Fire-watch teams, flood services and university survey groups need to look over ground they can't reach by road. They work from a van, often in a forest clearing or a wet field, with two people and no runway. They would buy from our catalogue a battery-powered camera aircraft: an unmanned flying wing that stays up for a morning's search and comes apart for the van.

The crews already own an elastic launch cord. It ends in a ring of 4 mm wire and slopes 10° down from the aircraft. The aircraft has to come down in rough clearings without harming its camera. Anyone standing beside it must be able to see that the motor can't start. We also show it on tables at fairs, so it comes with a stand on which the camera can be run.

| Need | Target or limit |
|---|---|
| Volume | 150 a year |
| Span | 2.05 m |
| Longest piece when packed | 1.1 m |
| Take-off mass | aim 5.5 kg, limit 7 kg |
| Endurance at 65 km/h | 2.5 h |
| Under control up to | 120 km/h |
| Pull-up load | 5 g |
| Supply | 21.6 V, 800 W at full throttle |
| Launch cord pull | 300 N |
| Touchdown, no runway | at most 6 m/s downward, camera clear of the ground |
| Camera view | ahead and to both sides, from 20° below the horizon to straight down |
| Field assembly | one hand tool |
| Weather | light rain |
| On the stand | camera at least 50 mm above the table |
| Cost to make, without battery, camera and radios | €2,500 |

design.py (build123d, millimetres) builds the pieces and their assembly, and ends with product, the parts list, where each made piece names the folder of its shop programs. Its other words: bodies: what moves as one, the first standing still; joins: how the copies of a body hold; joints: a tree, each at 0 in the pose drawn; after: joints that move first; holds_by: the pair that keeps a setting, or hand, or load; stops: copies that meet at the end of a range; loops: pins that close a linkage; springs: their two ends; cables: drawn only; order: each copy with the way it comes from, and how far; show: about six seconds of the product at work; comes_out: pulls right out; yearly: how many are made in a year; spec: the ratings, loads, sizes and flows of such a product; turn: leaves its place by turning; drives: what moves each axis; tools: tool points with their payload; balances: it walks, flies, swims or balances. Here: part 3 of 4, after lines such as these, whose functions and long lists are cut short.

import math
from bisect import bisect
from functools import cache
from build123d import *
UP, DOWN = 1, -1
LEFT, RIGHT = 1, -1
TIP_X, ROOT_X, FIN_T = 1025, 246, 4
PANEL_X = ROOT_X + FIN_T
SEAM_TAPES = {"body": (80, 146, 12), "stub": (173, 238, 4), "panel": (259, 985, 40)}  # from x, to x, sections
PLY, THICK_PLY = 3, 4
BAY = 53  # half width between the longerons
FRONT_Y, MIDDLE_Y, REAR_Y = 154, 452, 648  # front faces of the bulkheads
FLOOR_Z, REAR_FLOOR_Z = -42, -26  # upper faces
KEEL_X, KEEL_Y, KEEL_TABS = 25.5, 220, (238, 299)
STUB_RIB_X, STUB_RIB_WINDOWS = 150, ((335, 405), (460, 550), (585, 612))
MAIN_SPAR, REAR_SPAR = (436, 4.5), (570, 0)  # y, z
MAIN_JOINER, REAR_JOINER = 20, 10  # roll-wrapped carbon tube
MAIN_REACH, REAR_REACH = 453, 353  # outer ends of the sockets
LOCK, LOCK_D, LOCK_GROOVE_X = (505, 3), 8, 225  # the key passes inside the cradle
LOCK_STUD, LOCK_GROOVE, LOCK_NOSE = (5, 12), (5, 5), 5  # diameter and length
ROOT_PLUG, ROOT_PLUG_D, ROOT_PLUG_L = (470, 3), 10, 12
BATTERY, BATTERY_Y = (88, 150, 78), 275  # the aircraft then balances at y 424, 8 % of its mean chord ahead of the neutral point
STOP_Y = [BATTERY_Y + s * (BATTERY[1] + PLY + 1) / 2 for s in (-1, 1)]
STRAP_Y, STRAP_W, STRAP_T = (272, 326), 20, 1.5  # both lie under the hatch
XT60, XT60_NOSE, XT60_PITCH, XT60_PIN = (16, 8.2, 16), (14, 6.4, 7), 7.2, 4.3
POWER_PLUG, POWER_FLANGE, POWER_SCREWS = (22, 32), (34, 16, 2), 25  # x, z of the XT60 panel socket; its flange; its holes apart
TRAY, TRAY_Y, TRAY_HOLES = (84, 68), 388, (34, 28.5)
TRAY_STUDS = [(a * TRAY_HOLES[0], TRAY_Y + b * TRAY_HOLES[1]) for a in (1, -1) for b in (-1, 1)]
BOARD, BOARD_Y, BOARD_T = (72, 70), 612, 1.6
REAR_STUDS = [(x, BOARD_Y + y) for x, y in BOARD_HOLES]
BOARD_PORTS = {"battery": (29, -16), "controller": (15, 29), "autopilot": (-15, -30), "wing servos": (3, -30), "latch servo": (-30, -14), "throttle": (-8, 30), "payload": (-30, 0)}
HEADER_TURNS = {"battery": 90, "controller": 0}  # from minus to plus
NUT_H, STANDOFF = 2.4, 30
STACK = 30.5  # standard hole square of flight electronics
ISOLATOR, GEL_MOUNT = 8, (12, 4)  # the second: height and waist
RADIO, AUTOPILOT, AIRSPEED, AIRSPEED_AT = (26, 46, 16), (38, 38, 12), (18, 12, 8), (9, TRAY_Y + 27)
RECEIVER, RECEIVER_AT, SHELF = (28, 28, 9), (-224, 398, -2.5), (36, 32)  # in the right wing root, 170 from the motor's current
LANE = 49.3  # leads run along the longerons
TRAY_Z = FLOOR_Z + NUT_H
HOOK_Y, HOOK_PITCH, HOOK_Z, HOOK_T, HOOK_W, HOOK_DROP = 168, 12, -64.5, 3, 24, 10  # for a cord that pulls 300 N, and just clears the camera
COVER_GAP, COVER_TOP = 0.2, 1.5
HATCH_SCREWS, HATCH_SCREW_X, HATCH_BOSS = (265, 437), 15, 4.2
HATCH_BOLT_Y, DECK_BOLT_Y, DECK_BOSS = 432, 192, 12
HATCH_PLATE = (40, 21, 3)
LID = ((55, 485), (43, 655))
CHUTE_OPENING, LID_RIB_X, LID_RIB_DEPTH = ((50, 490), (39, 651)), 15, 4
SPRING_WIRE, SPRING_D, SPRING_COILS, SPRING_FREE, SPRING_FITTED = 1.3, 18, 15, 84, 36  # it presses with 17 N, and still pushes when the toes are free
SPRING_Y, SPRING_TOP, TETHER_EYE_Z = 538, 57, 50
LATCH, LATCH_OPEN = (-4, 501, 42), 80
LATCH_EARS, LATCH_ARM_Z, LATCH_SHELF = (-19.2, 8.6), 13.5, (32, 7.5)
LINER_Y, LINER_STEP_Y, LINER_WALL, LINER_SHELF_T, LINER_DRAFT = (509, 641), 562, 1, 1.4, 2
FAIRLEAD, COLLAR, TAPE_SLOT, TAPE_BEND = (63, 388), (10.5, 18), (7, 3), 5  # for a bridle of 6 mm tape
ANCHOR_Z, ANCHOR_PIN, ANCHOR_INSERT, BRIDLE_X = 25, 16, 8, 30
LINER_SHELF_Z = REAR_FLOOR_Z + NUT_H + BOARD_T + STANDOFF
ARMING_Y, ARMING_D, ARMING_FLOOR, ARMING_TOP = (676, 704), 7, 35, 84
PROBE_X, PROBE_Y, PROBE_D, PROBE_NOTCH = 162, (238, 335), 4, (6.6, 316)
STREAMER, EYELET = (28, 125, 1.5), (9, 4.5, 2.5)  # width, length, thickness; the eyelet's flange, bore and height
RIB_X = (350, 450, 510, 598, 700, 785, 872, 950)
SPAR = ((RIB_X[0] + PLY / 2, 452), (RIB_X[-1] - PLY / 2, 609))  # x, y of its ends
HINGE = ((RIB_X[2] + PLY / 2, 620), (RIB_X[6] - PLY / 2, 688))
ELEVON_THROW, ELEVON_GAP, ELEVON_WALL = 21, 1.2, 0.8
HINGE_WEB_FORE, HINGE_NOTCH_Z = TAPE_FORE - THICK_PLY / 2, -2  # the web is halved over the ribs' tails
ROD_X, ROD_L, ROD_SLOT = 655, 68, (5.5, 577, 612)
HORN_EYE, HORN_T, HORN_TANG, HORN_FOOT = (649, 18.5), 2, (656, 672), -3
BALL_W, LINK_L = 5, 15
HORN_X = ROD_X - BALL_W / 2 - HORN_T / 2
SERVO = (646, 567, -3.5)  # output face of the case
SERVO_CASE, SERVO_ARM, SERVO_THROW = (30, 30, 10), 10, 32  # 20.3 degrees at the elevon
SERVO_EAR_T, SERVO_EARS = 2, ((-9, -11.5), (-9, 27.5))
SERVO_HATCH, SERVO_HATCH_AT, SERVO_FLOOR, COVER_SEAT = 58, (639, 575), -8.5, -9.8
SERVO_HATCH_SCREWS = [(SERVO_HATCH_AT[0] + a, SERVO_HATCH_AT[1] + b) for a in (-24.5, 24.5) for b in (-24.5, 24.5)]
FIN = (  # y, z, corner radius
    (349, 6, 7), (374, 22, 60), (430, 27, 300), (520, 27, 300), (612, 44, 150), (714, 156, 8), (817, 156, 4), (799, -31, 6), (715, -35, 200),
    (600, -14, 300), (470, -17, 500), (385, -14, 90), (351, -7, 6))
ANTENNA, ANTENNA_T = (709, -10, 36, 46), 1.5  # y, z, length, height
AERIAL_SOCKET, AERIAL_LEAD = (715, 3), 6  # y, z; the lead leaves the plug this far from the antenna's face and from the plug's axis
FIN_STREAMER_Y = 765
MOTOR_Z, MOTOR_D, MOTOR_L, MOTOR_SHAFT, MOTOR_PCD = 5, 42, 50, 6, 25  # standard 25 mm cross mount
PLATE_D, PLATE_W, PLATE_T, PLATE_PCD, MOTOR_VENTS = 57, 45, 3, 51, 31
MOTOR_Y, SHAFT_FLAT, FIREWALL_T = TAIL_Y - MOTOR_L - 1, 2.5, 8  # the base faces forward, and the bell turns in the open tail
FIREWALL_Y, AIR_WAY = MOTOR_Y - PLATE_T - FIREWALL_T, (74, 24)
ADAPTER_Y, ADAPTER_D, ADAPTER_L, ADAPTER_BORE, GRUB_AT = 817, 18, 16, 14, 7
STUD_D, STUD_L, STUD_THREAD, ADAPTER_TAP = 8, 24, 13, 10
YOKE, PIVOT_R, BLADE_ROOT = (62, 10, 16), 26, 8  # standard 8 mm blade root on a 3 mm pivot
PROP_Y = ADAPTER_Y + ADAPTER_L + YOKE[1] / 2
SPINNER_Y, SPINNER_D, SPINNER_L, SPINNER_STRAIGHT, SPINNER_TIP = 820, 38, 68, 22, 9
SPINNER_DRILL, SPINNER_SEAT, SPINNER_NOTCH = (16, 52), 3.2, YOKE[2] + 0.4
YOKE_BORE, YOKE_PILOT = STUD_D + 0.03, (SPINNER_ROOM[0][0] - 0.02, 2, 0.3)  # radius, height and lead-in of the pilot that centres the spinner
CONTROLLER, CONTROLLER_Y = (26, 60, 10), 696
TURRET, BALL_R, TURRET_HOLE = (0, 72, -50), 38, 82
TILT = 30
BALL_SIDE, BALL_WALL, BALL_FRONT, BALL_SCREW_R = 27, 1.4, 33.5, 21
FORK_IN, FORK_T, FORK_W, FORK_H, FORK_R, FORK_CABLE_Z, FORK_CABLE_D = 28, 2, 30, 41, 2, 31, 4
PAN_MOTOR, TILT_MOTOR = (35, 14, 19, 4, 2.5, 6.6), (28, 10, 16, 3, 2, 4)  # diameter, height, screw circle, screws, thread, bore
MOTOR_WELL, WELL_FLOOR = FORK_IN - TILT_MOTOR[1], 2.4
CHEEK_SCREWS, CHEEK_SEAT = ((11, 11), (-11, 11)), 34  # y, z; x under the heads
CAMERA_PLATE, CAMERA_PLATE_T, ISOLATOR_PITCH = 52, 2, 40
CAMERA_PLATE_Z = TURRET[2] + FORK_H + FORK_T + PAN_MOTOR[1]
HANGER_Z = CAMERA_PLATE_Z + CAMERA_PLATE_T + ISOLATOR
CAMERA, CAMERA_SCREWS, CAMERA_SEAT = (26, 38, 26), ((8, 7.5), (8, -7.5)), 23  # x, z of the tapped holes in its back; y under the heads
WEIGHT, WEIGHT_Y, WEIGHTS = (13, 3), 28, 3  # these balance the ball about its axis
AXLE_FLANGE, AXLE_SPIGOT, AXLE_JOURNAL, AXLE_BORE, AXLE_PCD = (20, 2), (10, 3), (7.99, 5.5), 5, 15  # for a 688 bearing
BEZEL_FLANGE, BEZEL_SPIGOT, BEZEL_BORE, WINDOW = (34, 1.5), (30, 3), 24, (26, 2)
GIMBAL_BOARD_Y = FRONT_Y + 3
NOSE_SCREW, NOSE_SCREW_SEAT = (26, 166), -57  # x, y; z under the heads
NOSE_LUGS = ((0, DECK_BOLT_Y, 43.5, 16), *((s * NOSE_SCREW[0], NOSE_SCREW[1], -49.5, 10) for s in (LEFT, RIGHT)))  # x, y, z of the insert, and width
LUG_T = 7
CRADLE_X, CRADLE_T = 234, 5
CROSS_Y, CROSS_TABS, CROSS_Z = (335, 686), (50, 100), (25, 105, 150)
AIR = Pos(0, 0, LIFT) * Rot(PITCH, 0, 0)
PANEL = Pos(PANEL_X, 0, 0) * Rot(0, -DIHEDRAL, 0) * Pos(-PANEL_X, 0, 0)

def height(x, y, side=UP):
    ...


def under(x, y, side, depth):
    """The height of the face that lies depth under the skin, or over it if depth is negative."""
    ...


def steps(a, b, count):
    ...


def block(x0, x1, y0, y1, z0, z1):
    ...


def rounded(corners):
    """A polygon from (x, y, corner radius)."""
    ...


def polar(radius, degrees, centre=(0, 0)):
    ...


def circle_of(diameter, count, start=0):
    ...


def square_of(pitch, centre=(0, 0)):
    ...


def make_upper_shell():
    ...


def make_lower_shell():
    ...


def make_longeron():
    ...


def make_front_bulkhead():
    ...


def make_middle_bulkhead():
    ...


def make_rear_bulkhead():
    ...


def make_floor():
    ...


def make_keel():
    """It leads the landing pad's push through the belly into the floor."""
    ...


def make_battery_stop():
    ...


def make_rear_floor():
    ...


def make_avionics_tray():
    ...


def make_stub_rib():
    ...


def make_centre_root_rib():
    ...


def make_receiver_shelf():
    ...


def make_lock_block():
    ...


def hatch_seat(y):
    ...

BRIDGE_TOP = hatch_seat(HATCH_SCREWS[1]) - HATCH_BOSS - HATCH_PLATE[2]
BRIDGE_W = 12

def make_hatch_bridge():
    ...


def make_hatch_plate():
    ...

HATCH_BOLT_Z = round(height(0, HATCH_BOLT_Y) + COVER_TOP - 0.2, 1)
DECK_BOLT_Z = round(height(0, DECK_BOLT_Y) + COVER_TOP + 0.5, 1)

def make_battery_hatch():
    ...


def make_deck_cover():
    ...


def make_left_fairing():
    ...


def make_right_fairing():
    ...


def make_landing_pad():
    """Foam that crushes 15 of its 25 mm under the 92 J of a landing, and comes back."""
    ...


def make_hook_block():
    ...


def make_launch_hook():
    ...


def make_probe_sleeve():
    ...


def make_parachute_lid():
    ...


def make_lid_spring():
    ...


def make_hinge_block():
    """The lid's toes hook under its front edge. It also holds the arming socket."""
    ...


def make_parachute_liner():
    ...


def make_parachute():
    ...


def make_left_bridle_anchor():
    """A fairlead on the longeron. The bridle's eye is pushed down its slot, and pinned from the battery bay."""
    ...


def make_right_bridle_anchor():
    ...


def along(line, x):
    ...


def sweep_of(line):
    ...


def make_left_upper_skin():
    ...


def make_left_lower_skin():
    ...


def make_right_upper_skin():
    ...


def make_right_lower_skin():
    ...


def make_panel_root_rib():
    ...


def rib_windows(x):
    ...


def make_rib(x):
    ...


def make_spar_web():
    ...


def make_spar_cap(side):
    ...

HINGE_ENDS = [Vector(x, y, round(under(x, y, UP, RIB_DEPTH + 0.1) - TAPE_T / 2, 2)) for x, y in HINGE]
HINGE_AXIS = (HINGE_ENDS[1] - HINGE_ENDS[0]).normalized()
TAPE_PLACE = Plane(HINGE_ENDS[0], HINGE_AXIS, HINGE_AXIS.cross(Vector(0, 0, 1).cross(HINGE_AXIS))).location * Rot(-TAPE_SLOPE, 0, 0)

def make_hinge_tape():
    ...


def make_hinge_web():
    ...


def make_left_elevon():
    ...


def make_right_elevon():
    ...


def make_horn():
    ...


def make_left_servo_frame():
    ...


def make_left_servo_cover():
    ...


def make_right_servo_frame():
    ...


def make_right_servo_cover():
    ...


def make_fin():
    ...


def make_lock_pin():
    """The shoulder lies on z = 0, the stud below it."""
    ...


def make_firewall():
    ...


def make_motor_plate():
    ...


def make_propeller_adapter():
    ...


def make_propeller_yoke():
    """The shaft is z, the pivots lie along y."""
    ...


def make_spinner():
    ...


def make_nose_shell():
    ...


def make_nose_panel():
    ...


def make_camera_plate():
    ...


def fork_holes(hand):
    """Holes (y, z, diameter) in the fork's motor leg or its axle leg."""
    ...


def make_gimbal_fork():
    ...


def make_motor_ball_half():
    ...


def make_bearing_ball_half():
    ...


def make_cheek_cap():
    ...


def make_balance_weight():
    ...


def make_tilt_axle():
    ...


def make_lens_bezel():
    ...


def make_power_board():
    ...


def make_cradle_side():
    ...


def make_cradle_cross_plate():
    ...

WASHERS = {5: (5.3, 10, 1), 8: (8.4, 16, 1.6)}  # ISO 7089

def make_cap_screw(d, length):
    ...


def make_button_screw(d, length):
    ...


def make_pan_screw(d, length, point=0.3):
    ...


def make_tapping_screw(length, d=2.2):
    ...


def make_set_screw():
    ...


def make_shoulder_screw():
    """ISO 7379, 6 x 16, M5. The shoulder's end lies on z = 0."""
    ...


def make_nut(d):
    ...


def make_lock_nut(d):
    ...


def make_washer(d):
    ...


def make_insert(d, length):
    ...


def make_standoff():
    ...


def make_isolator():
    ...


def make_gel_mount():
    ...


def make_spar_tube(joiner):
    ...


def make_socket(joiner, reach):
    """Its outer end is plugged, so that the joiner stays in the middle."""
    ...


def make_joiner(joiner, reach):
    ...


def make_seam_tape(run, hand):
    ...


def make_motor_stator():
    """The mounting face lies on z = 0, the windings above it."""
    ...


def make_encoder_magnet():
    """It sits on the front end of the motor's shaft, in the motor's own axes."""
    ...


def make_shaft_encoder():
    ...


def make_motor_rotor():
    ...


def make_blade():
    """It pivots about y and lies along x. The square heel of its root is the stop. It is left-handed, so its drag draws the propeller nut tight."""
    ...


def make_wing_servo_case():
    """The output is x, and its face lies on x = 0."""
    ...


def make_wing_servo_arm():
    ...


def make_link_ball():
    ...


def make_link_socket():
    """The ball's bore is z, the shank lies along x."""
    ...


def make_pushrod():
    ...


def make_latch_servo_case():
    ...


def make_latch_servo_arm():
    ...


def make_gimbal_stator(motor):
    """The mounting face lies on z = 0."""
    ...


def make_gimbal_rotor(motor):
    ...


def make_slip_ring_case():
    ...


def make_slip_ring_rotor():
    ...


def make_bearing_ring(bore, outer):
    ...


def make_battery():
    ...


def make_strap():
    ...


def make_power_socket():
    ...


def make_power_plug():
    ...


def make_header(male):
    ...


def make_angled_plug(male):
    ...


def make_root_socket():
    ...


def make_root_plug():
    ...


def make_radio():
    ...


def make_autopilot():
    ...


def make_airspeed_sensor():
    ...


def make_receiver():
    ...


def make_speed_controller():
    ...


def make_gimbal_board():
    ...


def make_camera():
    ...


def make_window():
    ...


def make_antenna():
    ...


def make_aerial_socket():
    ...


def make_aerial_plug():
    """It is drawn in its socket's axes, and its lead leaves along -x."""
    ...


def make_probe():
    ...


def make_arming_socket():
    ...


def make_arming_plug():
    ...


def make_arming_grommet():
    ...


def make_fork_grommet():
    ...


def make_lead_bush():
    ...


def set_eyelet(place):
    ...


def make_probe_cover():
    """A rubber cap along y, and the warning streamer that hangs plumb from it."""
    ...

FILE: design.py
def make_fin_streamer():
    """Its clip grips the top edge of the right fin."""
    wide, _, thick = STREAMER
    out, rise, hang = -26, 12, -78
    with BuildPart() as part:
        with BuildSketch(Plane.XZ):
            add(rounded([(out - thick, hang, 0), (out - thick, rise + thick, 15 + thick), (3, rise + thick, 8 + thick), (3, 0, 0), (-3, 0, 0), (-3, thick, 0), (3 - thick, thick, 0),
                         (3 - thick, rise, 8), (out, rise, 15), (out, hang, 0)]))
        extrude(amount=wide / 2, both=True)
        set_eyelet(Location((-8, 0, rise + thick / 2)))
        for s in (LEFT, RIGHT):  # jaws of the clip
            add(block(s * (FIN_T / 2 - 0.04), s * 3, -4, 4, -8, 0.5))
    return part.part


# ================================================================ places
X, Y, Z = Vector(1, 0, 0), Vector(0, 1, 0), Vector(0, 0, 1)


def at(x, y, z, way=Z, x_dir=None):
    """A place whose z axis points that way."""
    return Plane((x, y, z), x_dir or (Y if abs(way.X) > 0.9 else X), way).location


def rib_at(x, y=0, z=0):
    return at(x, y, z, X)


def bulkhead_at(y, thick):
    return at(0, y + thick / 2, 0, -Y)


def web_at(line, fore=0):
    a = sweep_of(line)
    normal = Vector(math.sin(a), -math.cos(a), 0)
    return at(*(Vector(line[0]) + normal * fore), normal, Vector(math.cos(a), math.sin(a), 0))


def twin(place, flip="y"):
    """The place on the right side for a piece that is the same both ways along that axis of its own."""
    plane = Plane(place)
    origin, x_dir, z_dir = (Vector(-v.X, v.Y, v.Z) for v in (plane.origin, plane.x_dir, plane.z_dir))
    return Plane(origin, -x_dir if flip == "x" else x_dir, -z_dir if flip == "z" else z_dir).location


def pair(*places, flip="y"):
    """Those places on the left side, then on the right, in the floor's axes."""
    return [AIR * place for place in (*places, *(twin(place, flip) for place in places))]


LEFT_PANEL, RIGHT_PANEL = pair(PANEL, flip="x")
SERVO_EYE, ELEVON_EYE = Vector(ROD_X, SERVO[1], SERVO[2] + SERVO_ARM), Vector(ROD_X, *HORN_EYE)
ROD_WAY = (ELEVON_EYE - SERVO_EYE).normalized()
PAN = AIR * Pos(TURRET)
BALL = PAN * Rot(TILT, 0, 0)
SHAFT = AIR * at(0, 0, MOTOR_Z, Y)  # z runs aft from the nose, y points down
BLADES = [SHAFT * Rot(0, 0, turn) * Pos(PIVOT_R, 0, PROP_Y) for turn in (0, 180)]
PAN_STATOR = AIR * at(*TURRET[:2], CAMERA_PLATE_Z, -Z, X + Y)
PAN_SCREWS = circle_of(PAN_MOTOR[2], PAN_MOTOR[3], 45)
CAMERA_PLATE_TOP = CAMERA_PLATE_Z + CAMERA_PLATE_T
ISOLATORS = square_of(ISOLATOR_PITCH, TURRET[:2])
STUDS = [(x, y, FLOOR_Z) for x, y in TRAY_STUDS] + [(x, y, REAR_FLOOR_Z) for x, y in REAR_STUDS]
TRAY_TOP = TRAY_Z + PLY
AUTOPILOT_FEET, AUTOPILOT_Z = square_of(STACK, (0, TRAY_Y)), TRAY_TOP + GEL_MOUNT[0]
BOARD_TOP = REAR_FLOOR_Z + NUT_H + BOARD_T
SOCKET_Y = HATCH_BOLT_Y - BRIDGE_W / 2 - POWER_FLANGE[2]
POWER_SOCKET = AIR * at(POWER_PLUG[0], SOCKET_Y, POWER_PLUG[1], -Y)
BATTERY_HEADER, CONTROLLER_HEADER = (AIR * Pos(0, BOARD_Y, BOARD_TOP + high) * Location(BOARD_PORTS[name], turn) for (name, turn), high in zip(HEADER_TURNS.items(), (XT60[2], XT60[2] / 2)))
LID_HINGE = (0, LID[1][1], round(height(0, LID[1][1]) + COVER_GAP, 1))
HOOK_SCREWS = (HOOK_Y, HOOK_Y + HOOK_PITCH)
ARMING_Z = [round(height(0, y - 4.5) + 0.05, 1) for y in ARMING_Y]
WASHER_Y = PROP_Y + YOKE[1] / 2 + YOKE_PILOT[1]
NUT_Y = WASHER_Y + WASHERS[STUD_D][2]

if __name__ == "__main__":
    assembly = Compound(children=[
        AIR * make_upper_shell(),  # Upper shell-1
        AIR * make_lower_shell(),  # Lower shell-1
        *[place * make_longeron() for place in pair(rib_at(BAY + PLY / 2), flip="z")],  # Longeron
        AIR * bulkhead_at(FRONT_Y, THICK_PLY) * make_front_bulkhead(),  # Front bulkhead-1
        AIR * bulkhead_at(MIDDLE_Y, PLY) * make_middle_bulkhead(),  # Middle bulkhead-1
        AIR * bulkhead_at(REAR_Y, PLY) * make_rear_bulkhead(),  # Rear bulkhead-1
        AIR * Pos(0, 0, FLOOR_Z - PLY / 2) * make_floor(),  # Floor-1
        *[place * make_keel() for place in pair(rib_at(KEEL_X), flip="z")],  # Keel
        *[AIR * at(0, y, FLOOR_Z, -Y) * make_battery_stop() for y in STOP_Y],  # Battery stop
        AIR * Pos(0, 0, REAR_FLOOR_Z - PLY / 2) * make_rear_floor(),  # Rear floor-1
        *[place * make_stub_rib() for place in pair(rib_at(STUB_RIB_X), flip="z")],  # Stub rib
        *[place * make_centre_root_rib() for place in pair(rib_at(ROOT_X - THICK_PLY / 2), flip="z")],  # Centre root rib
        AIR * make_seam_tape("body", LEFT),  # Left body tape-1
        AIR * make_seam_tape("body", RIGHT),  # Right body tape-1
        AIR * make_seam_tape("stub", LEFT),  # Left stub tape-1
        AIR * make_seam_tape("stub", RIGHT),  # Right stub tape-1
        AIR * rib_at(0, *MAIN_SPAR) * make_spar_tube(MAIN_JOINER),  # Main spar tube-1
        AIR * rib_at(0, *REAR_SPAR) * make_spar_tube(REAR_JOINER),  # Rear spar tube-1
        *[place * make_lock_block() for place in pair(Pos(LOCK_GROOVE_X, *LOCK))],  # Lock block
        *[place * make_set_screw() for place in pair(at(LOCK_GROOVE_X, LOCK[0], LOCK[1] - LOCK_GROOVE[0] / 2 - 6, -Z))],  # Lock screw
        *[place * make_root_socket() for place in pair(at(ROOT_X, *ROOT_PLUG, -X))],  # Root socket
        AIR * Pos(0, HATCH_BOLT_Y, BRIDGE_TOP) * make_hatch_bridge(),  # Hatch bridge-1
        AIR * Pos(0, HATCH_BOLT_Y, BRIDGE_TOP) * make_insert(3, 5),  # Bridge insert-1
        AIR * make_left_bridle_anchor(),  # Left bridle anchor-1
        AIR * make_right_bridle_anchor(),  # Right bridle anchor-1
        *[place * make_insert(5, ANCHOR_INSERT) for place in pair(rib_at(BAY + ANCHOR_PIN + ANCHOR_INSERT, FAIRLEAD[1], ANCHOR_Z))],  # Anchor insert
        *[place * make_shoulder_screw() for place in pair(at(BAY + ANCHOR_PIN, FAIRLEAD[1], ANCHOR_Z, -X))],  # Bridle pin
        AIR * make_hook_block(),  # Hook block-1
        *[AIR * at(0, y, HOOK_Z, -Z) * make_insert(4, 6) for y in HOOK_SCREWS],  # Hook insert
        AIR * make_landing_pad(),  # Landing pad-1
        AIR * Pos(0, HOOK_Y, HOOK_Z) * make_launch_hook(),  # Launch hook-1
        *[AIR * at(0, y, HOOK_Z - HOOK_T, -Z) * make_button_screw(4, 8) for y in HOOK_SCREWS],  # Hook screw
        AIR * make_left_fairing(),  # Left fairing-1
        AIR * make_right_fairing(),  # Right fairing-1
        AIR * make_probe_sleeve(),  # Probe sleeve-1
        AIR * at(PROBE_X, PROBE_Y[0], 0, Y) * make_probe(),  # Airspeed probe-1
        AIR * Pos(PROBE_X, PROBE_Y[0], 0) * make_probe_cover(),  # Probe cover-1

        AIR * make_deck_cover(),  # Deck cover-1
        AIR * Pos(THICK_PLY - ROOT_X, RECEIVER_AT[1], RECEIVER_AT[2] - PLY / 2) * make_receiver_shelf(),  # Receiver shelf-1
        AIR * Pos(RECEIVER_AT) * make_receiver(),  # Satellite receiver-1
        AIR * Pos(0, DECK_BOLT_Y, DECK_BOLT_Z) * make_button_screw(3, 16),  # Deck bolt-1
        AIR * make_battery_hatch(),  # Battery hatch-1
        *[AIR * Pos(0, y, hatch_seat(y) - HATCH_BOSS - HATCH_PLATE[2] / 2) * make_hatch_plate() for y in HATCH_SCREWS],  # Hatch plate
        *[AIR * Pos(s * HATCH_SCREW_X, y, hatch_seat(y)) * make_button_screw(2.5, 8) for y in HATCH_SCREWS for s in (LEFT, RIGHT)],  # Hatch screw
        AIR * Pos(0, HATCH_BOLT_Y, HATCH_BOLT_Z) * make_button_screw(3, 12),  # Hatch bolt-1

        *[AIR * at(x, y, FLOOR_Z - PLY, -Z) * make_button_screw(3, 16) for x, y in TRAY_STUDS],  # Tray stud
        *[AIR * at(x, y, REAR_FLOOR_Z - PLY, -Z) * make_button_screw(3, 12) for x, y in REAR_STUDS],  # Board stud
        *[AIR * Pos(spot) * make_nut(3) for spot in STUDS],  # Stud nut
        *[AIR * Pos(x, y, REAR_FLOOR_Z + NUT_H + BOARD_T) * make_standoff() for x, y in REAR_STUDS],  # Standoff
        AIR * Pos(TRAY_HOLES[0], TRAY_Y, TRAY_TOP) * make_radio(),  # Video radio-1
        AIR * Pos(-TRAY_HOLES[0], TRAY_Y, TRAY_TOP) * make_radio(),  # Command radio-1
        AIR * Pos(0, TRAY_Y, TRAY_Z + PLY / 2) * make_avionics_tray(),  # Avionics tray-1
        *[AIR * Pos(x, y, TRAY_TOP + BOARD_T) * make_lock_nut(3) for x, y in TRAY_STUDS],  # Tray nut
        *[AIR * Pos(x, y, TRAY_TOP) * make_gel_mount() for x, y in AUTOPILOT_FEET],  # Autopilot isolator
        *[AIR * at(x, y, TRAY_Z, -Z) * make_nut(3) for x, y in AUTOPILOT_FEET],  # Isolator nut
        AIR * Pos(0, TRAY_Y, AUTOPILOT_Z) * make_autopilot(),  # Autopilot-1
        *[AIR * Pos(x, y, AUTOPILOT_Z + 2.5) * make_button_screw(3, 6) for x, y in AUTOPILOT_FEET],  # Autopilot screw
        AIR * Pos(*AIRSPEED_AT, TRAY_TOP) * make_airspeed_sensor(),  # Airspeed sensor-1
        AIR * Pos(0, BATTERY_Y, FLOOR_Z) * make_battery(),  # Battery-1
        *[AIR * Pos(0, y, FLOOR_Z) * make_strap() for y in STRAP_Y],  # Battery strap
        POWER_SOCKET * make_power_socket(),  # Power socket-1
        *[POWER_SOCKET * Pos(s * POWER_SCREWS / 2, 0, 0) * make_tapping_screw(9.5, 2.9) for s in (LEFT, RIGHT)],  # Socket screw
        POWER_SOCKET * Rot(180, 0, 0) * make_power_plug(),  # Power plug-1
        AIR * Pos(0, BOARD_Y, REAR_FLOOR_Z + NUT_H) * make_power_board(),  # Power board-1
        BATTERY_HEADER * make_header(True),  # Supply header-1
        BATTERY_HEADER * Rot(180, 0, 0) * make_angled_plug(False),  # Supply plug-1
        CONTROLLER_HEADER * make_header(False),  # Controller header-1
        CONTROLLER_HEADER * Rot(180, 0, 0) * make_angled_plug(True),  # Controller plug-1
        AIR * Pos(0, CONTROLLER_Y, REAR_FLOOR_Z) * make_speed_controller(),  # Speed controller-1

        AIR * make_parachute_liner(),  # Parachute liner-1
        *[AIR * Pos(x, y, LINER_SHELF_Z + LINER_SHELF_T) * make_button_screw(3, 8) for x, y in REAR_STUDS],  # Liner screw
        AIR * make_parachute(),  # Parachute-1
        AIR * Pos(LATCH) * make_latch_servo_case(),  # Latch servo-1
        AIR * Pos(LATCH) * make_latch_servo_arm(),  # Latch arm-1
        *[AIR * Pos(LATCH) * Pos(x, 0, 2.5) * make_tapping_screw(9.5) for x in LATCH_EARS],  # Latch servo screw
        AIR * make_hinge_block(),  # Hinge block-1
        AIR * Pos(0, SPRING_Y, SPRING_TOP - SPRING_FITTED) * make_lid_spring(),  # Lid spring-1
        AIR * make_parachute_lid(),  # Parachute lid-1
        AIR * Pos(0, ARMING_Y[0], ARMING_Z[0]) * make_arming_socket(),  # Arming socket-1
        AIR * Pos(0, ARMING_Y[0], ARMING_Z[0]) * make_arming_plug(),  # Arming plug-1
        AIR * Pos(0, ARMING_Y[1], ARMING_Z[1]) * make_arming_grommet(),  # Arming grommet-1

        AIR * bulkhead_at(FIREWALL_Y, FIREWALL_T) * make_firewall(),  # Firewall-1
        SHAFT * Pos(0, 0, MOTOR_Y - PLATE_T / 2) * make_motor_plate(),  # Motor plate-1
        SHAFT * Pos(0, 0, MOTOR_Y) * make_motor_stator(),  # Motor stator-1
        SHAFT * Pos(0, 0, MOTOR_Y) * make_motor_rotor(),  # Motor rotor-1
        SHAFT * Pos(0, 0, MOTOR_Y) * make_encoder_magnet(),  # Encoder magnet-1
        SHAFT * Pos(0, 0, MOTOR_Y - PLATE_T) * make_shaft_encoder(),  # Shaft encoder-1
        *[SHAFT * at(x, y, MOTOR_Y - PLATE_T, -Z) * make_cap_screw(3, 8) for x, y in circle_of(MOTOR_PCD, 4)],  # Motor screw
        *[SHAFT * Pos(x, y, MOTOR_Y) * make_cap_screw(3, 10) for x, y in circle_of(PLATE_PCD, 4, 45)],  # Motor plate screw
        SHAFT * Pos(0, 0, ADAPTER_Y) * make_propeller_adapter(),  # Propeller adapter-1
        *[SHAFT * at(0, s * (r + 6), ADAPTER_Y + GRUB_AT, Y * s) * make_set_screw() for s, r in ((1, SHAFT_FLAT), (-1, MOTOR_SHAFT / 2))],  # Adapter screw
        SHAFT * Pos(0, 0, PROP_Y) * make_propeller_yoke(),  # Propeller yoke-1
        SHAFT * Pos(0, 0, WASHER_Y) * make_washer(STUD_D),  # Propeller washer-1
        SHAFT * Pos(0, 0, NUT_Y) * make_lock_nut(STUD_D),  # Propeller nut-1
        *[place * make_blade() for place in BLADES],  # Blade
        *[place * at(0, -YOKE[2] / 2, 0, -Y) * make_cap_screw(3, 20) for place in BLADES],  # Blade pivot
        *[place * at(0, YOKE[2] / 2, 0, Y) * make_lock_nut(3) for place in BLADES],  # Pivot nut
        SHAFT * Pos(0, 0, SPINNER_Y) * make_spinner(),  # Spinner-1
        SHAFT * Pos(0, 0, SPINNER_Y + SPINNER_L - SPINNER_SEAT) * make_cap_screw(3, 35),  # Spinner screw-1

        LEFT_PANEL * make_left_upper_skin(),  # Left upper skin-1
        LEFT_PANEL * make_left_lower_skin(),  # Left lower skin-1
        RIGHT_PANEL * make_right_upper_skin(),  # Right upper skin-1
        RIGHT_PANEL * make_right_lower_skin(),  # Right lower skin-1
        LEFT_PANEL * make_seam_tape("panel", LEFT),  # Left panel tape-1
        RIGHT_PANEL * make_seam_tape("panel", RIGHT),  # Right panel tape-1
        *[place * make_panel_root_rib() for place in pair(rib_at(PANEL_X + THICK_PLY / 2), flip="z")],  # Panel root rib
        *[place * make_rib(RIB_X[0]) for place in pair(PANEL * rib_at(RIB_X[0]), flip="z")],  # Rib A
        *[place * make_rib(RIB_X[1]) for place in pair(PANEL * rib_at(RIB_X[1]), flip="z")],  # Rib B
        *[place * make_rib(RIB_X[2]) for place in pair(PANEL * rib_at(RIB_X[2]), flip="z")],  # Rib C
        *[place * make_rib(RIB_X[3]) for place in pair(PANEL * rib_at(RIB_X[3]), flip="z")],  # Rib D
        *[place * make_rib(RIB_X[4]) for place in pair(PANEL * rib_at(RIB_X[4]), flip="z")],  # Rib E
        *[place * make_rib(RIB_X[5]) for place in pair(PANEL * rib_at(RIB_X[5]), flip="z")],  # Rib F
        *[place * make_rib(RIB_X[6]) for place in pair(PANEL * rib_at(RIB_X[6]), flip="z")],  # Rib G
        *[place * make_rib(RIB_X[7]) for place in pair(PANEL * rib_at(RIB_X[7]), flip="z")],  # Rib H
        *[place * make_spar_web() for place in pair(PANEL * web_at(SPAR), flip="z")],  # Spar web
        *[place * make_spar_cap(UP) for place in pair(PANEL * web_at(SPAR), flip="z")],  # Upper spar cap
        *[place * make_spar_cap(DOWN) for place in pair(PANEL * web_at(SPAR), flip="z")],  # Lower spar cap
        *[place * make_socket(MAIN_JOINER, MAIN_REACH) for place in pair(rib_at(PANEL_X, *MAIN_SPAR))],  # Main socket
        *[place * make_socket(REAR_JOINER, REAR_REACH) for place in pair(rib_at(PANEL_X, *REAR_SPAR))],  # Rear socket
        *[place * make_root_plug() for place in pair(rib_at(PANEL_X, *ROOT_PLUG))],  # Root plug
        *[place * make_lock_pin() for place in pair(at(PANEL_X, *LOCK, -X))],  # Lock pin
        *[place * make_washer(5) for place in pair(rib_at(PANEL_X + THICK_PLY, *LOCK))],  # Lock washer
        *[place * make_lock_nut(5) for place in pair(rib_at(PANEL_X + THICK_PLY + WASHERS[5][2], *LOCK))],  # Lock nut
        *[place * make_hinge_web() for place in pair(PANEL * web_at(HINGE, HINGE_WEB_FORE), flip="z")],  # Hinge web
        *[place * make_hinge_tape() for place in pair(PANEL * TAPE_PLACE, flip="z")],  # Hinge tape
        LEFT_PANEL * make_left_elevon(),  # Left elevon-1
        RIGHT_PANEL * make_right_elevon(),  # Right elevon-1
        *[place * make_horn() for place in pair(PANEL * rib_at(HORN_X), flip="z")],  # Horn
        LEFT_PANEL * make_left_servo_frame(),  # Left servo frame-1
        RIGHT_PANEL * make_right_servo_frame(),  # Right servo frame-1
        LEFT_PANEL * make_left_servo_cover(),  # Left servo cover-1
        RIGHT_PANEL * make_right_servo_cover(),  # Right servo cover-1
        *[place * make_tapping_screw(6.5) for place in pair(*[PANEL * at(x, y, COVER_SEAT, -Z) for x, y in SERVO_HATCH_SCREWS])],  # Cover screw
        *[place * make_wing_servo_case() for place in pair(PANEL * Pos(SERVO), flip="z")],  # Wing servo
        *[place * make_wing_servo_arm() for place in pair(PANEL * Pos(SERVO))],  # Servo arm
        *[place * make_tapping_screw(6.5) for place in pair(*[PANEL * Pos(SERVO) * Pos(x, y, SERVO_EAR_T / 2) for x, y in SERVO_EARS])],  # Servo screw
        *[place * make_link_ball() for place in pair(*[PANEL * rib_at(*eye) for eye in (SERVO_EYE, ELEVON_EYE)])],  # Link ball
        *[place * make_link_socket() for place in pair(PANEL * at(*SERVO_EYE, X, ROD_WAY), PANEL * at(*ELEVON_EYE, X, -ROD_WAY))],  # Link socket
        *[place * make_pushrod() for place in pair(PANEL * at(*((SERVO_EYE + ELEVON_EYE + ROD_WAY * ROD_L) / 2), ROD_WAY))],  # Pushrod
        *[place * make_nut(2) for place in pair(PANEL * at(*(SERVO_EYE + ROD_WAY * LINK_L), ROD_WAY), PANEL * at(*(ELEVON_EYE - ROD_WAY * LINK_L), -ROD_WAY))],  # Rod nut
        *[place * make_cap_screw(2, 8) for place in pair(PANEL * rib_at(*(SERVO_EYE + X * BALL_W / 2)))],  # Arm screw
        *[place * make_cap_screw(2, 10) for place in pair(PANEL * rib_at(*(ELEVON_EYE + X * BALL_W / 2)))],  # Horn screw
        *[place * make_lock_nut(2) for place in pair(PANEL * at(HORN_X - HORN_T / 2, *HORN_EYE, -X))],  # Horn nut
        AIR * rib_at(0, *MAIN_SPAR) * make_joiner(MAIN_JOINER, MAIN_REACH),  # Main joiner-1
        AIR * rib_at(0, *REAR_SPAR) * make_joiner(REAR_JOINER, REAR_REACH),  # Rear joiner-1
        *[place * make_fin() for place in pair(rib_at(ROOT_X + FIN_T / 2), flip="z")],  # Fin
        *[place * make_antenna() for place in pair(rib_at(ROOT_X - ANTENNA_T / 2, *ANTENNA[:2]), flip="z")],  # Antenna
        *[place * make_aerial_socket() for place in pair(at(ROOT_X - ANTENNA_T, *AERIAL_SOCKET, -X))],  # Aerial socket
        *[place * make_aerial_plug() for place in pair(at(ROOT_X - ANTENNA_T, *AERIAL_SOCKET, -X))],  # Aerial plug
        AIR * Pos(-ROOT_X - FIN_T / 2, FIN_STREAMER_Y, FIN[5][1]) * make_fin_streamer(),  # Fin streamer-1

        AIR * make_nose_shell(),  # Nose shell-1
        AIR * make_nose_panel(),  # Nose panel-1
        *[AIR * at(x, y, z + math.copysign(LUG_T / 2, z), Z * z) * make_insert(3, 5) for x, y, z, _ in NOSE_LUGS],  # Nose insert
        *[place * make_button_screw(3, 10) for place in pair(at(*NOSE_SCREW, NOSE_SCREW_SEAT, -Z))],  # Nose screw
        AIR * at(0, GIMBAL_BOARD_Y, 0, Y) * make_gimbal_board(),  # Gimbal controller-1
        *[AIR * at(x, GIMBAL_BOARD_Y + BOARD_T, z, Y) * make_tapping_screw(6.5) for x, z in square_of(STACK)],  # Gimbal controller screw
        *[AIR * Pos(x, y, CAMERA_PLATE_TOP) * make_isolator() for x, y in ISOLATORS],  # Turret isolator
        *[AIR * at(x, y, CAMERA_PLATE_Z, -Z) * make_lock_nut(3) for x, y in ISOLATORS],  # Turret nut
        *[AIR * Pos(x, y, HANGER_Z + 2.5) * make_button_screw(3, 6) for x, y in ISOLATORS],  # Hanger screw
        AIR * Pos(*TURRET[:2], CAMERA_PLATE_Z + CAMERA_PLATE_T / 2) * make_camera_plate(),  # Camera plate-1
        AIR * Pos(*TURRET[:2], CAMERA_PLATE_TOP) * make_slip_ring_case(),  # Slip ring-1
        AIR * Pos(*TURRET[:2], CAMERA_PLATE_TOP) * make_slip_ring_rotor(),  # Slip ring rotor-1
        PAN_STATOR * make_gimbal_stator(PAN_MOTOR),  # Pan stator-1
        PAN_STATOR * make_gimbal_rotor(PAN_MOTOR),  # Pan rotor-1
        *[PAN * Pos(x, y, CAMERA_PLATE_TOP - TURRET[2]) * make_button_screw(2.5, 6) for x, y in PAN_SCREWS],  # Pan stator screw
        *[PAN * at(x, y, FORK_H, -Z) * make_button_screw(2.5, 6) for x, y in PAN_SCREWS],  # Pan rotor screw
        PAN * make_gimbal_fork(),  # Gimbal fork-1
        *[PAN * at(s * FORK_IN, 0, FORK_CABLE_Z, X * s) * make_fork_grommet() for s in (LEFT, RIGHT)],  # Fork grommet
        PAN * rib_at(FORK_IN) * make_lead_bush(),  # Lead bush-1
        PAN * at(FORK_IN, 0, 0, -X, -Z) * make_gimbal_stator(TILT_MOTOR),  # Tilt stator-1
        BALL * at(FORK_IN, 0, 0, -X, -Z) * make_gimbal_rotor(TILT_MOTOR),  # Tilt rotor-1
        *[PAN * rib_at(FORK_IN + FORK_T, y, z) * make_pan_screw(2, 5) for y, z, _ in fork_holes(LEFT)[2:]],  # Tilt stator screw
        *[BALL * at(MOTOR_WELL - WELL_FLOOR, y, z, -X) * make_pan_screw(2, 5) for y, z, _ in fork_holes(LEFT)[2:]],  # Tilt rotor screw
        PAN * rib_at(-FORK_IN - FORK_T - AXLE_FLANGE[1]) * make_tilt_axle(),  # Tilt axle-1
        *[PAN * at(-FORK_IN - FORK_T - AXLE_FLANGE[1], y, z, -X) * make_pan_screw(2, 4) for y, z, _ in fork_holes(RIGHT)[2:]],  # Axle screw
        PAN * rib_at(-BALL_SIDE) * make_bearing_ring(8, 10.6),  # Bearing inner ring-1
        BALL * rib_at(-BALL_SIDE) * make_bearing_ring(10.7, 16),  # Bearing outer ring-1
        *[PAN * Rot(0, 0, turn) * make_cheek_cap() for turn in (0, 180)],  # Cheek cap
        *[PAN * at(s * CHEEK_SEAT, y, z, X * s) * make_pan_screw(2, 6) for s in (LEFT, RIGHT) for y, z in CHEEK_SCREWS],  # Cheek screw
        BALL * make_motor_ball_half(),  # Motor ball half-1
        BALL * make_bearing_ball_half(),  # Bearing ball half-1
        *[BALL * at(-2.5, 0, s * BALL_SCREW_R, -X) * make_tapping_screw(9.5) for s in (UP, DOWN)],  # Ball screw
        BALL * at(0, 0, 0, -Y) * make_camera(),  # Camera-1
        *[BALL * at(x, CAMERA_SEAT, z, Y) * make_pan_screw(2, 8) for x, z in CAMERA_SCREWS],  # Camera screw
        *[BALL * rib_at((k - (WEIGHTS - 1) / 2) * WEIGHT[1], WEIGHT_Y) * make_balance_weight() for k in range(WEIGHTS)],  # Balance weight
        BALL * at(-WEIGHTS * WEIGHT[1] / 2, WEIGHT_Y, 0, -X) * make_tapping_screw(16, 2.9),  # Weight screw-1
        BALL * at(0, -BALL_FRONT - BEZEL_FLANGE[1], 0, Y) * make_lens_bezel(),  # Lens bezel-1
        BALL * at(0, -BALL_FRONT, 0, Y) * make_window(),  # Window-1

        *[rib_at(s * CRADLE_X) * make_cradle_side() for s in (LEFT, RIGHT)],  # Cradle side
        *[at(0, y, 0, -Y) * make_cradle_cross_plate() for y in CROSS_Y],  # Cradle cross plate
    ])


# ================================================================ the product
WHITE, BLACK = "white paint", "black plastic"
SIDES = (("left", 1, LEFT), ("right", 2, RIGHT))
RIBS = [f"Rib {letter}" for letter in "ABCDEFGH"]


def made(material, finish, *names, **words):
    return {name: {"folder": name.lower().replace(" ", "_"), "material": material, "finish": finish, **words} for name in names}


def standard(size, *names, **words):
    return {name: {"bought": size, **words} for name in names}


def unit(name, material, finish, grams, *threads, **words):
    return {"bought": name, "material": material, "finish": finish, "grams": grams, **({"threads": list(threads)} if threads else {}), **words}


def thread(d, start, end, male=False):
    return {"male": male, "d": d, "pitch": {2: 0.4, 2.5: 0.45, 3: 0.5, 4: 0.7, 5: 0.8, 8: 1.25}[d], "from": list(start), "to": list(end)}


def gimbal_motor(axis, motor, name, grams):
    _, high, screws, count, d, _ = motor
    holes = lambda z0, z1: [thread(d, (x, y, z0), (x, y, z1)) for x, y in circle_of(screws, count)]
    return {f"{axis} stator": unit(name, "aluminium", "black paint", grams[0], *holes(0, 0.35 * high)),
            f"{axis} rotor": unit(name, "aluminium", "black paint", grams[1], *holes(high, 0.65 * high + 0.3))}


def each(name, *numbers):
    """Copies by their numbers; one number alone is a count."""
    return [f"{name}-{k}" for k in (range(1, numbers[0] + 1) if len(numbers) == 1 else numbers)]


def of_side(name, n, count):
    return [f"{name}-{k + 1}" for k in range((n - 1) * count, n * count)]


def spot(frame, *point):
    return [round(v, 3) for v in (frame * Pos(*point)).position]


def way(frame, *vector):
    return [round(v, 5) + 0 for v in (frame * Pos(*vector)).position - frame.position]


def glued(copy, *others):
    return [[copy, other, "glue"] for other in others]


def put(copies, *moves, frame=AIR, **words):
    """A step of the order. The moves lead from the place outward."""
    step = {"put": [copies] if isinstance(copies, str) else copies, **words}
    if len(moves) == 1:
        step.update({"from": way(frame, Vector(moves[0]).normalized()), "travel": round(Vector(moves[0]).length, 1)})
    elif moves:
        step["path"] = [way(frame, move) for move in moves]
    return step


def group(name, *steps):
    return {"group": name, "steps": list(steps)}


def panel_frame(s):
    return LEFT_PANEL if s == LEFT else RIGHT_PANEL


def on_panel(s, x, y, z):
    return spot(panel_frame(s), s * x, y, z)


def panel_joins(side, n, s):
    upper, lower, name = f"{side.title()} upper skin-1", f"{side.title()} lower skin-1", lambda piece: f"{piece}-{n}"
    ribs, root, web = [name(rib) for rib in RIBS], name("Panel root rib"), name("Spar web")
    return [*glued(upper, lower, root, *ribs, name("Upper spar cap")), *glued(lower, root, *ribs, name("Lower spar cap"), name("Hinge web"), f"{side.title()} servo frame-1"),
            *glued(web, name("Upper spar cap"), name("Lower spar cap"), *ribs),
            *glued(name("Main socket"), root, *ribs[:2]), *glued(name("Rear socket"), root, ribs[0]), *glued(name("Root plug"), root),
            *glued(f"{side.title()} panel tape-1", upper, lower), *glued(f"{side.title()} body tape-1", *SHELLS), *glued(f"{side.title()} stub tape-1", *SHELLS),
            *glued(name("Hinge web"), *ribs[2:7]), *glued(name("Hinge tape"), name("Hinge web"), upper, f"{side.title()} elevon-1"), *glued(name("Horn"), f"{side.title()} elevon-1"),
            *glued(name("Longeron"), "Upper shell-1", "Lower shell-1", "Floor-1", "Front bulkhead-1", "Rear floor-1", "Middle bulkhead-1", "Rear bulkhead-1", "Hatch bridge-1", *SPAR_TUBES),
            *glued(f"{side.title()} bridle anchor-1", name("Longeron"), "Upper shell-1"), [name("Anchor insert"), f"{side.title()} bridle anchor-1", "press"],
            *glued(name("Keel"), "Floor-1", "Middle bulkhead-1", "Lower shell-1"), *glued(name("Stub rib"), "Upper shell-1", "Lower shell-1", *SPAR_TUBES),
            *glued(name("Centre root rib"), "Upper shell-1", "Lower shell-1", *SPAR_TUBES, name("Lock block"), name("Root socket")),
            *glued(f"{side.title()} fairing-1", "Upper shell-1"), *glued(name("Antenna"), name("Fin")),
            [name("Aerial socket"), name("Antenna"), "solder"], [name("Aerial plug"), name("Aerial socket"), "press"],
            ["Lower shell-1", name("Cradle side"), "rests"], *[[plate, name("Cradle side"), "rests"] for plate in each("Cradle cross plate", 2)]]


def elevon_joints(side, n, s):
    frame = panel_frame(s)
    return [{"name": f"{side} servo", "type": "hinge", "on": "airframe", "moves": f"{side} arm", "at": on_panel(s, *SERVO), "axis": way(frame, X), "range": [-SERVO_THROW, SERVO_THROW]},
            {"name": f"{side} rod", "type": "ball", "on": f"{side} arm", "moves": f"{side} rod", "at": on_panel(s, *SERVO_EYE), "axis": way(frame, X), "range": {"tilt": [-3, 3], "lean": [-3, 3], "turn": [-38, 38]}},
            {"name": f"{side} elevon", "type": "hinge", "on": "airframe", "moves": f"{side} elevon", "at": on_panel(s, *(HINGE_ENDS[0] + HINGE_ENDS[1]) / 2),
             "axis": way(frame, HINGE_AXIS.X, s * HINGE_AXIS.Y, s * HINGE_AXIS.Z), "range": [-ELEVON_THROW, ELEVON_THROW], "flexes": f"Hinge tape-{n}"}]


def panel_steps(side, n, s):
    frame, name, own = panel_frame(s), lambda piece: f"{piece}-{n}", lambda piece: f"{side.title()} {piece}-1"
    front, rear = zip(of_side("Link socket", n, 2), of_side("Link ball", n, 2))
    lower = lambda copies, travel=50: put(copies, Z * travel, frame=frame)
    return [group(f"{side} root rib", put(name("Panel root rib")), put(name("Lock pin"), -X * s * 15), put(name("Lock washer"), X * s * 12), put(name("Lock nut"), X * s * 12),
                  put(name("Root plug"), X * s * 16)),
            group(f"{side} elevon", put(own("elevon")), put(name("Hinge tape"), (0, -15, 0), frame=AIR * (PANEL * TAPE_PLACE if s == LEFT else twin(PANEL * TAPE_PLACE, "z")))),
            group(f"{side} servo", put(own("servo cover")), lower([name("Wing servo"), name("Servo arm")], 20), lower(of_side("Servo screw", n, 2), 10),
                  put(list(front), X * s * 10, frame=frame), put(name("Arm screw"), X * s * 12, frame=frame)),
            group(f"{side} panel", put(own("lower skin")), lower(name("Lower spar cap")), lower(name("Spar web")), lower([name(rib) for rib in RIBS]), lower(name("Upper spar cap")),
                  put(f"@{side} root rib", Z * 50), put([name("Main socket"), name("Rear socket")], -X * s * 210), lower(own("servo frame")), lower(name("Hinge web")), lower(own("panel tape")),
                  lower(f"@{side} elevon"), lower(own("upper skin")), lower(name("Horn"), 20), lower(f"@{side} servo", -35), lower(of_side("Cover screw", n, 4), -12),
                  put(name("Pushrod"), ROD_WAY * 60, frame=frame), put(of_side("Rod nut", n, 2), ROD_WAY * 70, frame=frame), put(list(rear), ROD_WAY * 20, frame=frame),
                  put(name("Horn screw"), X * s * 14, frame=frame), put(name("Horn nut"), -X * s * 6, frame=frame))]


def lead(d, colour, *points, bodies=None):
    """A cable through those points of the aircraft."""
    points = [(AIR * Pos(Vector(point))).position for point in points]
    legs = [(b - a).normalized() for a, b in zip(points, points[1:])]
    ways = [legs[0], *((a + b).normalized() for a, b in zip(legs, legs[1:])), legs[-1]]
    return {"d": d, "finish": f"{colour} rubber", "through": [[body, [round(v, 2) for v in point], [round(v, 3) for v in heading]]
                                                            for body, point, heading in zip(bodies or ["airframe"] * len(points), points, ways)]}


def port(name, aside=0, up=0, aft=0):
    x, y = BOARD_PORTS[name]
    return x + aside, BOARD_Y + y + aft, BOARD_TOP + up


def servo_cores(name, pin, *points):
    """Pulse, 5 V and ground, side by side from that plug of the power board."""
    return [lead(1.1, colour, port(name, pin + 2 * k, 5), port(name, pin + 2 * k, 8), *[(x, y, z + 1.2 * k) for x, y, z in points]) for colour, k in CORES]


def panel_core(s, colour, aside):
    """From the root plug through the first window behind the spar in each rib."""
    ribs = [(x, *next(w for w in rib_windows(x) if w[0] > along(SPAR, x))[:2]) for x in RIB_X[:3]]
    points = [(PANEL_X + ROOT_PLUG_L, *ROOT_PLUG), (PANEL_X + 35, *ROOT_PLUG), *ribs, (RIB_X[3], SERVO[1] - 5, 0), (SERVO[0] - SERVO_CASE[0], SERVO[1] - 2, SERVO[2] + 2)]
    return lead(1.1, colour, *[(s * p.X, p.Y + aside, p.Z) for p in ((PANEL * Pos(point)).position for point in points)])


def front_leg(s):
    """Flat tape: round its pin, out over the fairlead, along the shell, and in under the lid."""
    x, y = FAIRLEAD
    eye = [(x, *polar(3.3, angle, (y, ANCHOR_Z))) for angle in range(-20, -201, -45)]
    outside = [(a, b, under(a, b, UP, -over)) for a, b, over in (
        (x, y + 3, 1), (x, y + 8, 2.2), (x, 412, 2), (x, 428, 0.4), (x - 1, 444, 0.4), (58, 454, 0.4), (46, 464, 0.4), (BRIDLE_X + 3, 475, 0.4),
        (BRIDLE_X, LID[0][1], 0.4), (BRIDLE_X, CHUTE_OPENING[0][1], 0.4))]
    points = [(x, y + 0.5, ANCHOR_Z + 11), *eye, (x, y, ANCHOR_Z + 12), (x, y + 0.8, height(x, y) - 3), *outside, (BRIDLE_X, 500, 56.5), (BRIDLE_X, 516, 54.5), (BRIDLE_X, 524, 51.5)]
    return lead(0.5, "white", *[(s * a, b, c) for a, b, c in points])


def rear_leg():
    """It is hitched round the rear spar tube, under the liner."""
    y, z = REAR_SPAR
    hitch = [(0, *polar(REAR_JOINER / 2 + 1.4, angle, REAR_SPAR)) for angle in range(45, -226, -45)]
    return lead(0.5, "white", (0, y + 0.5, z + 8), *hitch, (0, y - 0.5, z + 8), (0, y, LINER_SHELF_Z + LINER_SHELF_T + 1))


def tether():
    """From the lid to the pilot chute's crown. Its slack lies coiled inside the spring, which stays threaded on it when the lid flies off."""
    y, z, crown = SPRING_Y, TETHER_EYE_Z, SPRING_TOP - SPRING_FITTED
    coil = [(*polar(5.5, 225 + 45 * k, (0, y)), level) for k, level in enumerate(steps(z - 7, crown + 3, 40))]
    points = [(1, y, z), (-1, y, z), (-3.7, y, z - 3), *coil, (0, y, crown)]
    return lead(0.8, "white", *points, bodies=["lid"] * 2 + ["airframe"] * (len(points) - 2))


def to_gimbal(s, lane_z, x, z):
    """Along a longeron, past the battery, to the gimbal controller."""
    return (s * LANE, 215, lane_z), (s * 46, 192, (lane_z + z) / 2), (s * 26, 178, z), (x + s * 2, 170, z), (x, GIMBAL_BOARD_Y + 5, z)


def turret_lead(s, *end):
    """From the slip ring along the fork and down its leg."""
    x, y, z = TURRET
    path = [(0, 0, 45), (0, 0, 42), (4, 0, 39.7), (14, 0, 39.7), (21, 0, 38), (24.5, 0, 33), (FORK_IN + 1, 0, FORK_CABLE_Z), (32.6, 0, 28), (31.6, 0, 21), (31.6, 0, 16), (33.6, 0, 9), (34.4, 0, 3), (31, 0, 0), *end]
    return lead(0.8, "black", *[(x + s * a, y + b, z + c) for a, b, c in path], bodies=["pan"] * len(path))


RADIO_TOP, AUTOPILOT_TOP, AIRSPEED_TOP = TRAY_TOP + RADIO[2], AUTOPILOT_Z + AUTOPILOT[2], TRAY_TOP + AIRSPEED[2]
CONTROLLER_TOP, HEADER_TOP = REAR_FLOOR_Z + CONTROLLER[2], 22
CORES, POLES = (("orange", -1), ("red", 0), ("brown", 1)), (("red", XT60_PITCH / 2), ("black", -XT60_PITCH / 2))
SPAR_TUBES = ["Main spar tube-1", "Rear spar tube-1"]
SHELLS = ["Upper shell-1", "Lower shell-1"]
OUTRUNNER = f"brushless outrunner motor 42 x 50, 430 KV, 22 V 800 W, shaft {MOTOR_SHAFT} at the bell"
WING_SERVO = "thin wing servo 30 x 30 x 10, digital, metal gears, 5 V, 0.7 N m"
LATCH_SERVO = "micro servo 23 x 12, metal gears, 5 V, 0.25 N m, aluminium arm"
BALL_LINK = "ball link M2 with 5 mm ball"
SLIP_RING = "slip ring capsule 6.5 mm, 12 ways, 1 A"
SHAFT_ENCODER = "magnetic shaft encoder 16 mm with magnet 6 x 2.5, 5 V"
CARBON = ("carbon fibre", "black plastic")

product = {
    "name": "Flying-wing camera drone",
    "yearly": 150,
    "balances": True,
    "pieces": {
        **made("ABS", WHITE, "Upper shell", "Lower shell", "Left upper skin", "Left lower skin", "Right upper skin", "Right lower skin"),
        **made("plywood", "birch", "Longeron", "Front bulkhead", "Middle bulkhead", "Rear bulkhead", "Floor", "Rear floor", "Avionics tray", "Stub rib", "Centre root rib",
               "Panel root rib", *RIBS, "Spar web", "Hinge web", "Keel", "Battery stop", "Receiver shelf"),
        **made("plywood", WHITE, "Fin"),
        **made("PA12", WHITE, "Nose shell", "Nose panel", "Deck cover", "Battery hatch", "Parachute lid", "Left fairing", "Right fairing", "Left elevon", "Right elevon",
               "Left servo cover", "Right servo cover"),
        **made("PA12", "white plastic", "Probe sleeve", "Hatch bridge", "Hook block", "Parachute liner", "Hinge block", "Left servo frame", "Right servo frame", "Left bridle anchor", "Right bridle anchor"),
        **made("foam", "white plastic", "Landing pad"),
        **made("PA12", "black paint", "Motor ball half", "Bearing ball half", "Cheek cap"),
        **made("phenolic laminate", "#3a2a20 plastic", "Firewall", "Horn"),
        **made("fabric", "#c9b45a plastic", "Hinge tape"),
        **made("aluminium 5052-H32", "aluminium", "Hatch plate", "Motor plate", "Camera plate", "Gimbal fork"),
        **made("aluminium 6061-T6", "aluminium", "Lock block", "Propeller yoke", "Spinner", "Tilt axle"),
        **made("aluminium 6061-T6", "black anodised aluminium", "Lens bezel"),
        **made("aluminium 6061-T6", "aluminium", "Propeller adapter"),
        **made("stainless steel 304", "stainless steel", "Launch hook", "Balance weight", "Lid spring"),
        **made("stainless steel 303", "stainless steel", "Lock pin"),
        **made("FR4", "green plastic", "Power board"),
        **made("acrylic", "clear", "Cradle side", "Cradle cross plate"),

        **standard("ISO7380 M2.5x6", "Pan stator screw", "Pan rotor screw"),
        **standard("ISO7380 M2.5x8", "Hatch screw", finish="stainless steel"),
        **standard("ISO7380 M3x6", "Autopilot screw", "Hanger screw"),
        **standard("ISO7380 M3x8", "Liner screw"),
        **standard("ISO7380 M3x10", "Nose screw", finish="stainless steel"),
        **standard("ISO7380 M3x12", "Hatch bolt", "Board stud", finish="stainless steel"),
        **standard("ISO7380 M3x16", "Tray stud", "Deck bolt"),
        **standard("ISO7380 M4x8", "Hook screw"),
        **standard("ISO4762 M2x8", "Arm screw"),
        **standard("ISO4762 M2x10", "Horn screw"),
        **standard("ISO4762 M3x8", "Motor screw"),
        **standard("ISO4762 M3x10", "Motor plate screw"),
        **standard("ISO4762 M3x20", "Blade pivot"),
        **standard("ISO10511 M3", "Pivot nut", "Tray nut", "Turret nut"),
        **standard("ISO4762 M3x35", "Spinner screw"),
        **standard("ISO7045 M2x4", "Axle screw"),
        **standard("ISO7045 M2x5", "Tilt stator screw", "Tilt rotor screw"),
        **standard("ISO7045 M2x6", "Cheek screw", finish="blackened steel"),
        **standard("ISO7045 M2x8", "Camera screw"),
        **standard("ISO4026 M4x6", "Lock screw", "Adapter screw"),  # a nylon patch keeps each lock screw in its block when it is backed off three turns
        **standard("TAPPING 2.2x6.5", "Cover screw", "Servo screw", "Gimbal controller screw"),
        **standard("TAPPING 2.2x9.5", "Latch servo screw", "Ball screw"),
        **standard("TAPPING 2.9x9.5", "Socket screw"),
        **standard("TAPPING 2.9x16", "Weight screw"),
        **standard("ISO4032 M2", "Rod nut"),
        **standard("ISO10511 M2", "Horn nut"),
        **standard("ISO4032 M3", "Stud nut", "Isolator nut"),
        **standard("ISO7040 M5", "Lock nut"),
        **standard("ISO7040 M8", "Propeller nut"),
        **standard("ISO7089 M5", "Lock washer"),
        **standard("ISO7089 M8", "Propeller washer"),
        **standard("INSERT M3x5", "Bridge insert", "Nose insert"),
        **standard("INSERT M4x6", "Hook insert"),
        **standard(f"INSERT M5x{ANCHOR_INSERT}", "Anchor insert"),
        **standard(f"ROD M2x{ROD_L}", "Pushrod"),
        **standard("BEARING 688", "Bearing inner ring", "Bearing outer ring"),
        "Standoff": unit("hexagon standoff M3 x 30, female-female, 5.5 across flats, aluminium", "aluminium", "aluminium", 1.9, thread(3, (0, 0, 0), (0, 0, 8)), thread(3, (0, 0, STANDOFF), (0, 0, STANDOFF - 8))),
        "Bridle pin": unit("shoulder screw 6 x 16, M5, ISO 7379, 12.9", "alloy steel 12.9", "blackened steel", 7.3, thread(5, (0, 0, -2.4), (0, 0, -9.5), True)),
        **{name: unit(kind, material, finish, grams, thread(3, (0, 0, 0), (0, 0, -6), True), thread(3, (0, 0, high), (0, 0, high - 4.5))) for name, kind, material, finish, grams, high in (
            ("Turret isolator", "rubber buffer mount 8 x 8 M3, stud 6 mm and tapped hole", "rubber", "black rubber", 1.6, ISOLATOR),
            # four of these put the autopilot at 31 Hz sideways and 54 Hz upright; the propeller turns at 80 to 142 Hz
            ("Autopilot isolator", "waisted silicone gel mount 8 x 12 M3, stud 6 mm and tapped hole, 0.25 N/mm in shear, 0.75 N/mm axial", "silicone", "#6f9fd0 plastic", 1.4, GEL_MOUNT[0]))},

        "Main spar tube": unit("roll-wrapped carbon tube 22 x 20.1, 492 long", *CARBON, 48),
        "Rear spar tube": unit("roll-wrapped carbon tube 12 x 10.1, 492 long", *CARBON, 26),
        # The sockets' end plugs are discs that are bonded in
        "Main socket": unit("roll-wrapped carbon tube 22 x 20.1, 203 long, with end plug", *CARBON, 21),
        "Rear socket": unit("roll-wrapped carbon tube 12 x 10.1, 103 long, with end plug", *CARBON, 6),
        "Main joiner": unit("roll-wrapped carbon tube 20 x 16, 900 long", *CARBON, 158),
        "Rear joiner": unit("roll-wrapped carbon tube 10 x 8, 700 long", *CARBON, 31),
        **{name: unit("pultruded carbon strip 8 x 1, 615 long", *CARBON, 7.6) for name in ("Upper spar cap", "Lower spar cap")},
        **{f"{side.title()} {run} tape": unit("glass cloth tape 15 wide, cut from the roll and laid in wet epoxy", "fabric", "#d9dcc8 plastic", grams)
           for side, _, _ in SIDES for run, grams in zip(SEAM_TAPES, (2, 1, 9))},

        "Motor stator": unit(OUTRUNNER, "aluminium", "black paint", 120, *[thread(3, (x, y, 0), (x, y, 7)) for x, y in circle_of(MOTOR_PCD, 4)]),
        "Motor rotor": unit(OUTRUNNER, "steel", "black paint", 95),
        "Encoder magnet": unit(SHAFT_ENCODER, "steel", "stainless steel", 0.5),
        "Shaft encoder": unit(SHAFT_ENCODER, "FR4", "green plastic", 1.2),
        "Blade": unit("folding pusher blade 13 x 8, root 8 mm, pivot 3 mm", "PA6-GF30", "#26282e plastic", 10),
        "Speed controller": unit("brushless motor controller 6S 60 A with brake, encoder input and blade parking", "aluminium", BLACK, 45),
        "Wing servo": unit(WING_SERVO, "aluminium", "dark grey paint", 26),
        "Servo arm": unit(WING_SERVO, "aluminium", "aluminium", 2, thread(2, (ROD_X - BALL_W / 2 - SERVO[0], 0, SERVO_ARM), (ROD_X - BALL_W / 2 - SERVO[0] - 3, 0, SERVO_ARM))),
        "Link ball": unit(BALL_LINK, "brass", "brass", 0.4),
        "Link socket": unit(BALL_LINK, "PA6", "#8a6a3a plastic", 0.3, thread(2, (LINK_L, 0, 0), (LINK_L - 9, 0, 0))),
        "Latch servo": unit(LATCH_SERVO, "PA6-GF30", BLACK, 12.7),
        "Latch arm": unit(LATCH_SERVO, "aluminium", "aluminium", 1.3),
        **gimbal_motor("Pan", PAN_MOTOR, "brushless gimbal motor 35 x 14, hollow shaft, with magnetic encoder, 12 V, 0.06 N m", (22, 18)),
        **gimbal_motor("Tilt", TILT_MOTOR, "brushless gimbal motor 28 x 10, hollow shaft, with magnetic encoder, 12 V, 0.03 N m", (12, 10)),
        "Slip ring": unit(SLIP_RING, "PA6", BLACK, 1.5),
        "Slip ring rotor": unit(SLIP_RING, "brass", "brass", 0.5),
        "Camera": unit("camera block with zoom lens and inertial sensor, 12 V 3 W", "aluminium", "black paint", 48,
                       *[thread(2, (x, y, -CAMERA[1] / 2), (x, y, 5 - CAMERA[1] / 2)) for x, y in CAMERA_SCREWS]),
        "Window": unit("optical window 26 x 2", "glass", "clear", 2.7),
        "Gimbal controller": unit("two-axis gimbal controller 36 x 36, 12 V 1.5 A", "FR4", "green plastic", 9),
        "Battery": unit("lithium-ion pack 6S 21.6 V 450 Wh with protection, fuse, thermistor and webbing handle", "PVC", "#27509a plastic", 2100),
        "Battery strap": unit("hook-and-loop strap 20 x 400", "fabric", BLACK, 7),
        "Power socket": unit("XT60 panel socket with flange, male, 60 A", "PA6", "yellow plastic", 5),
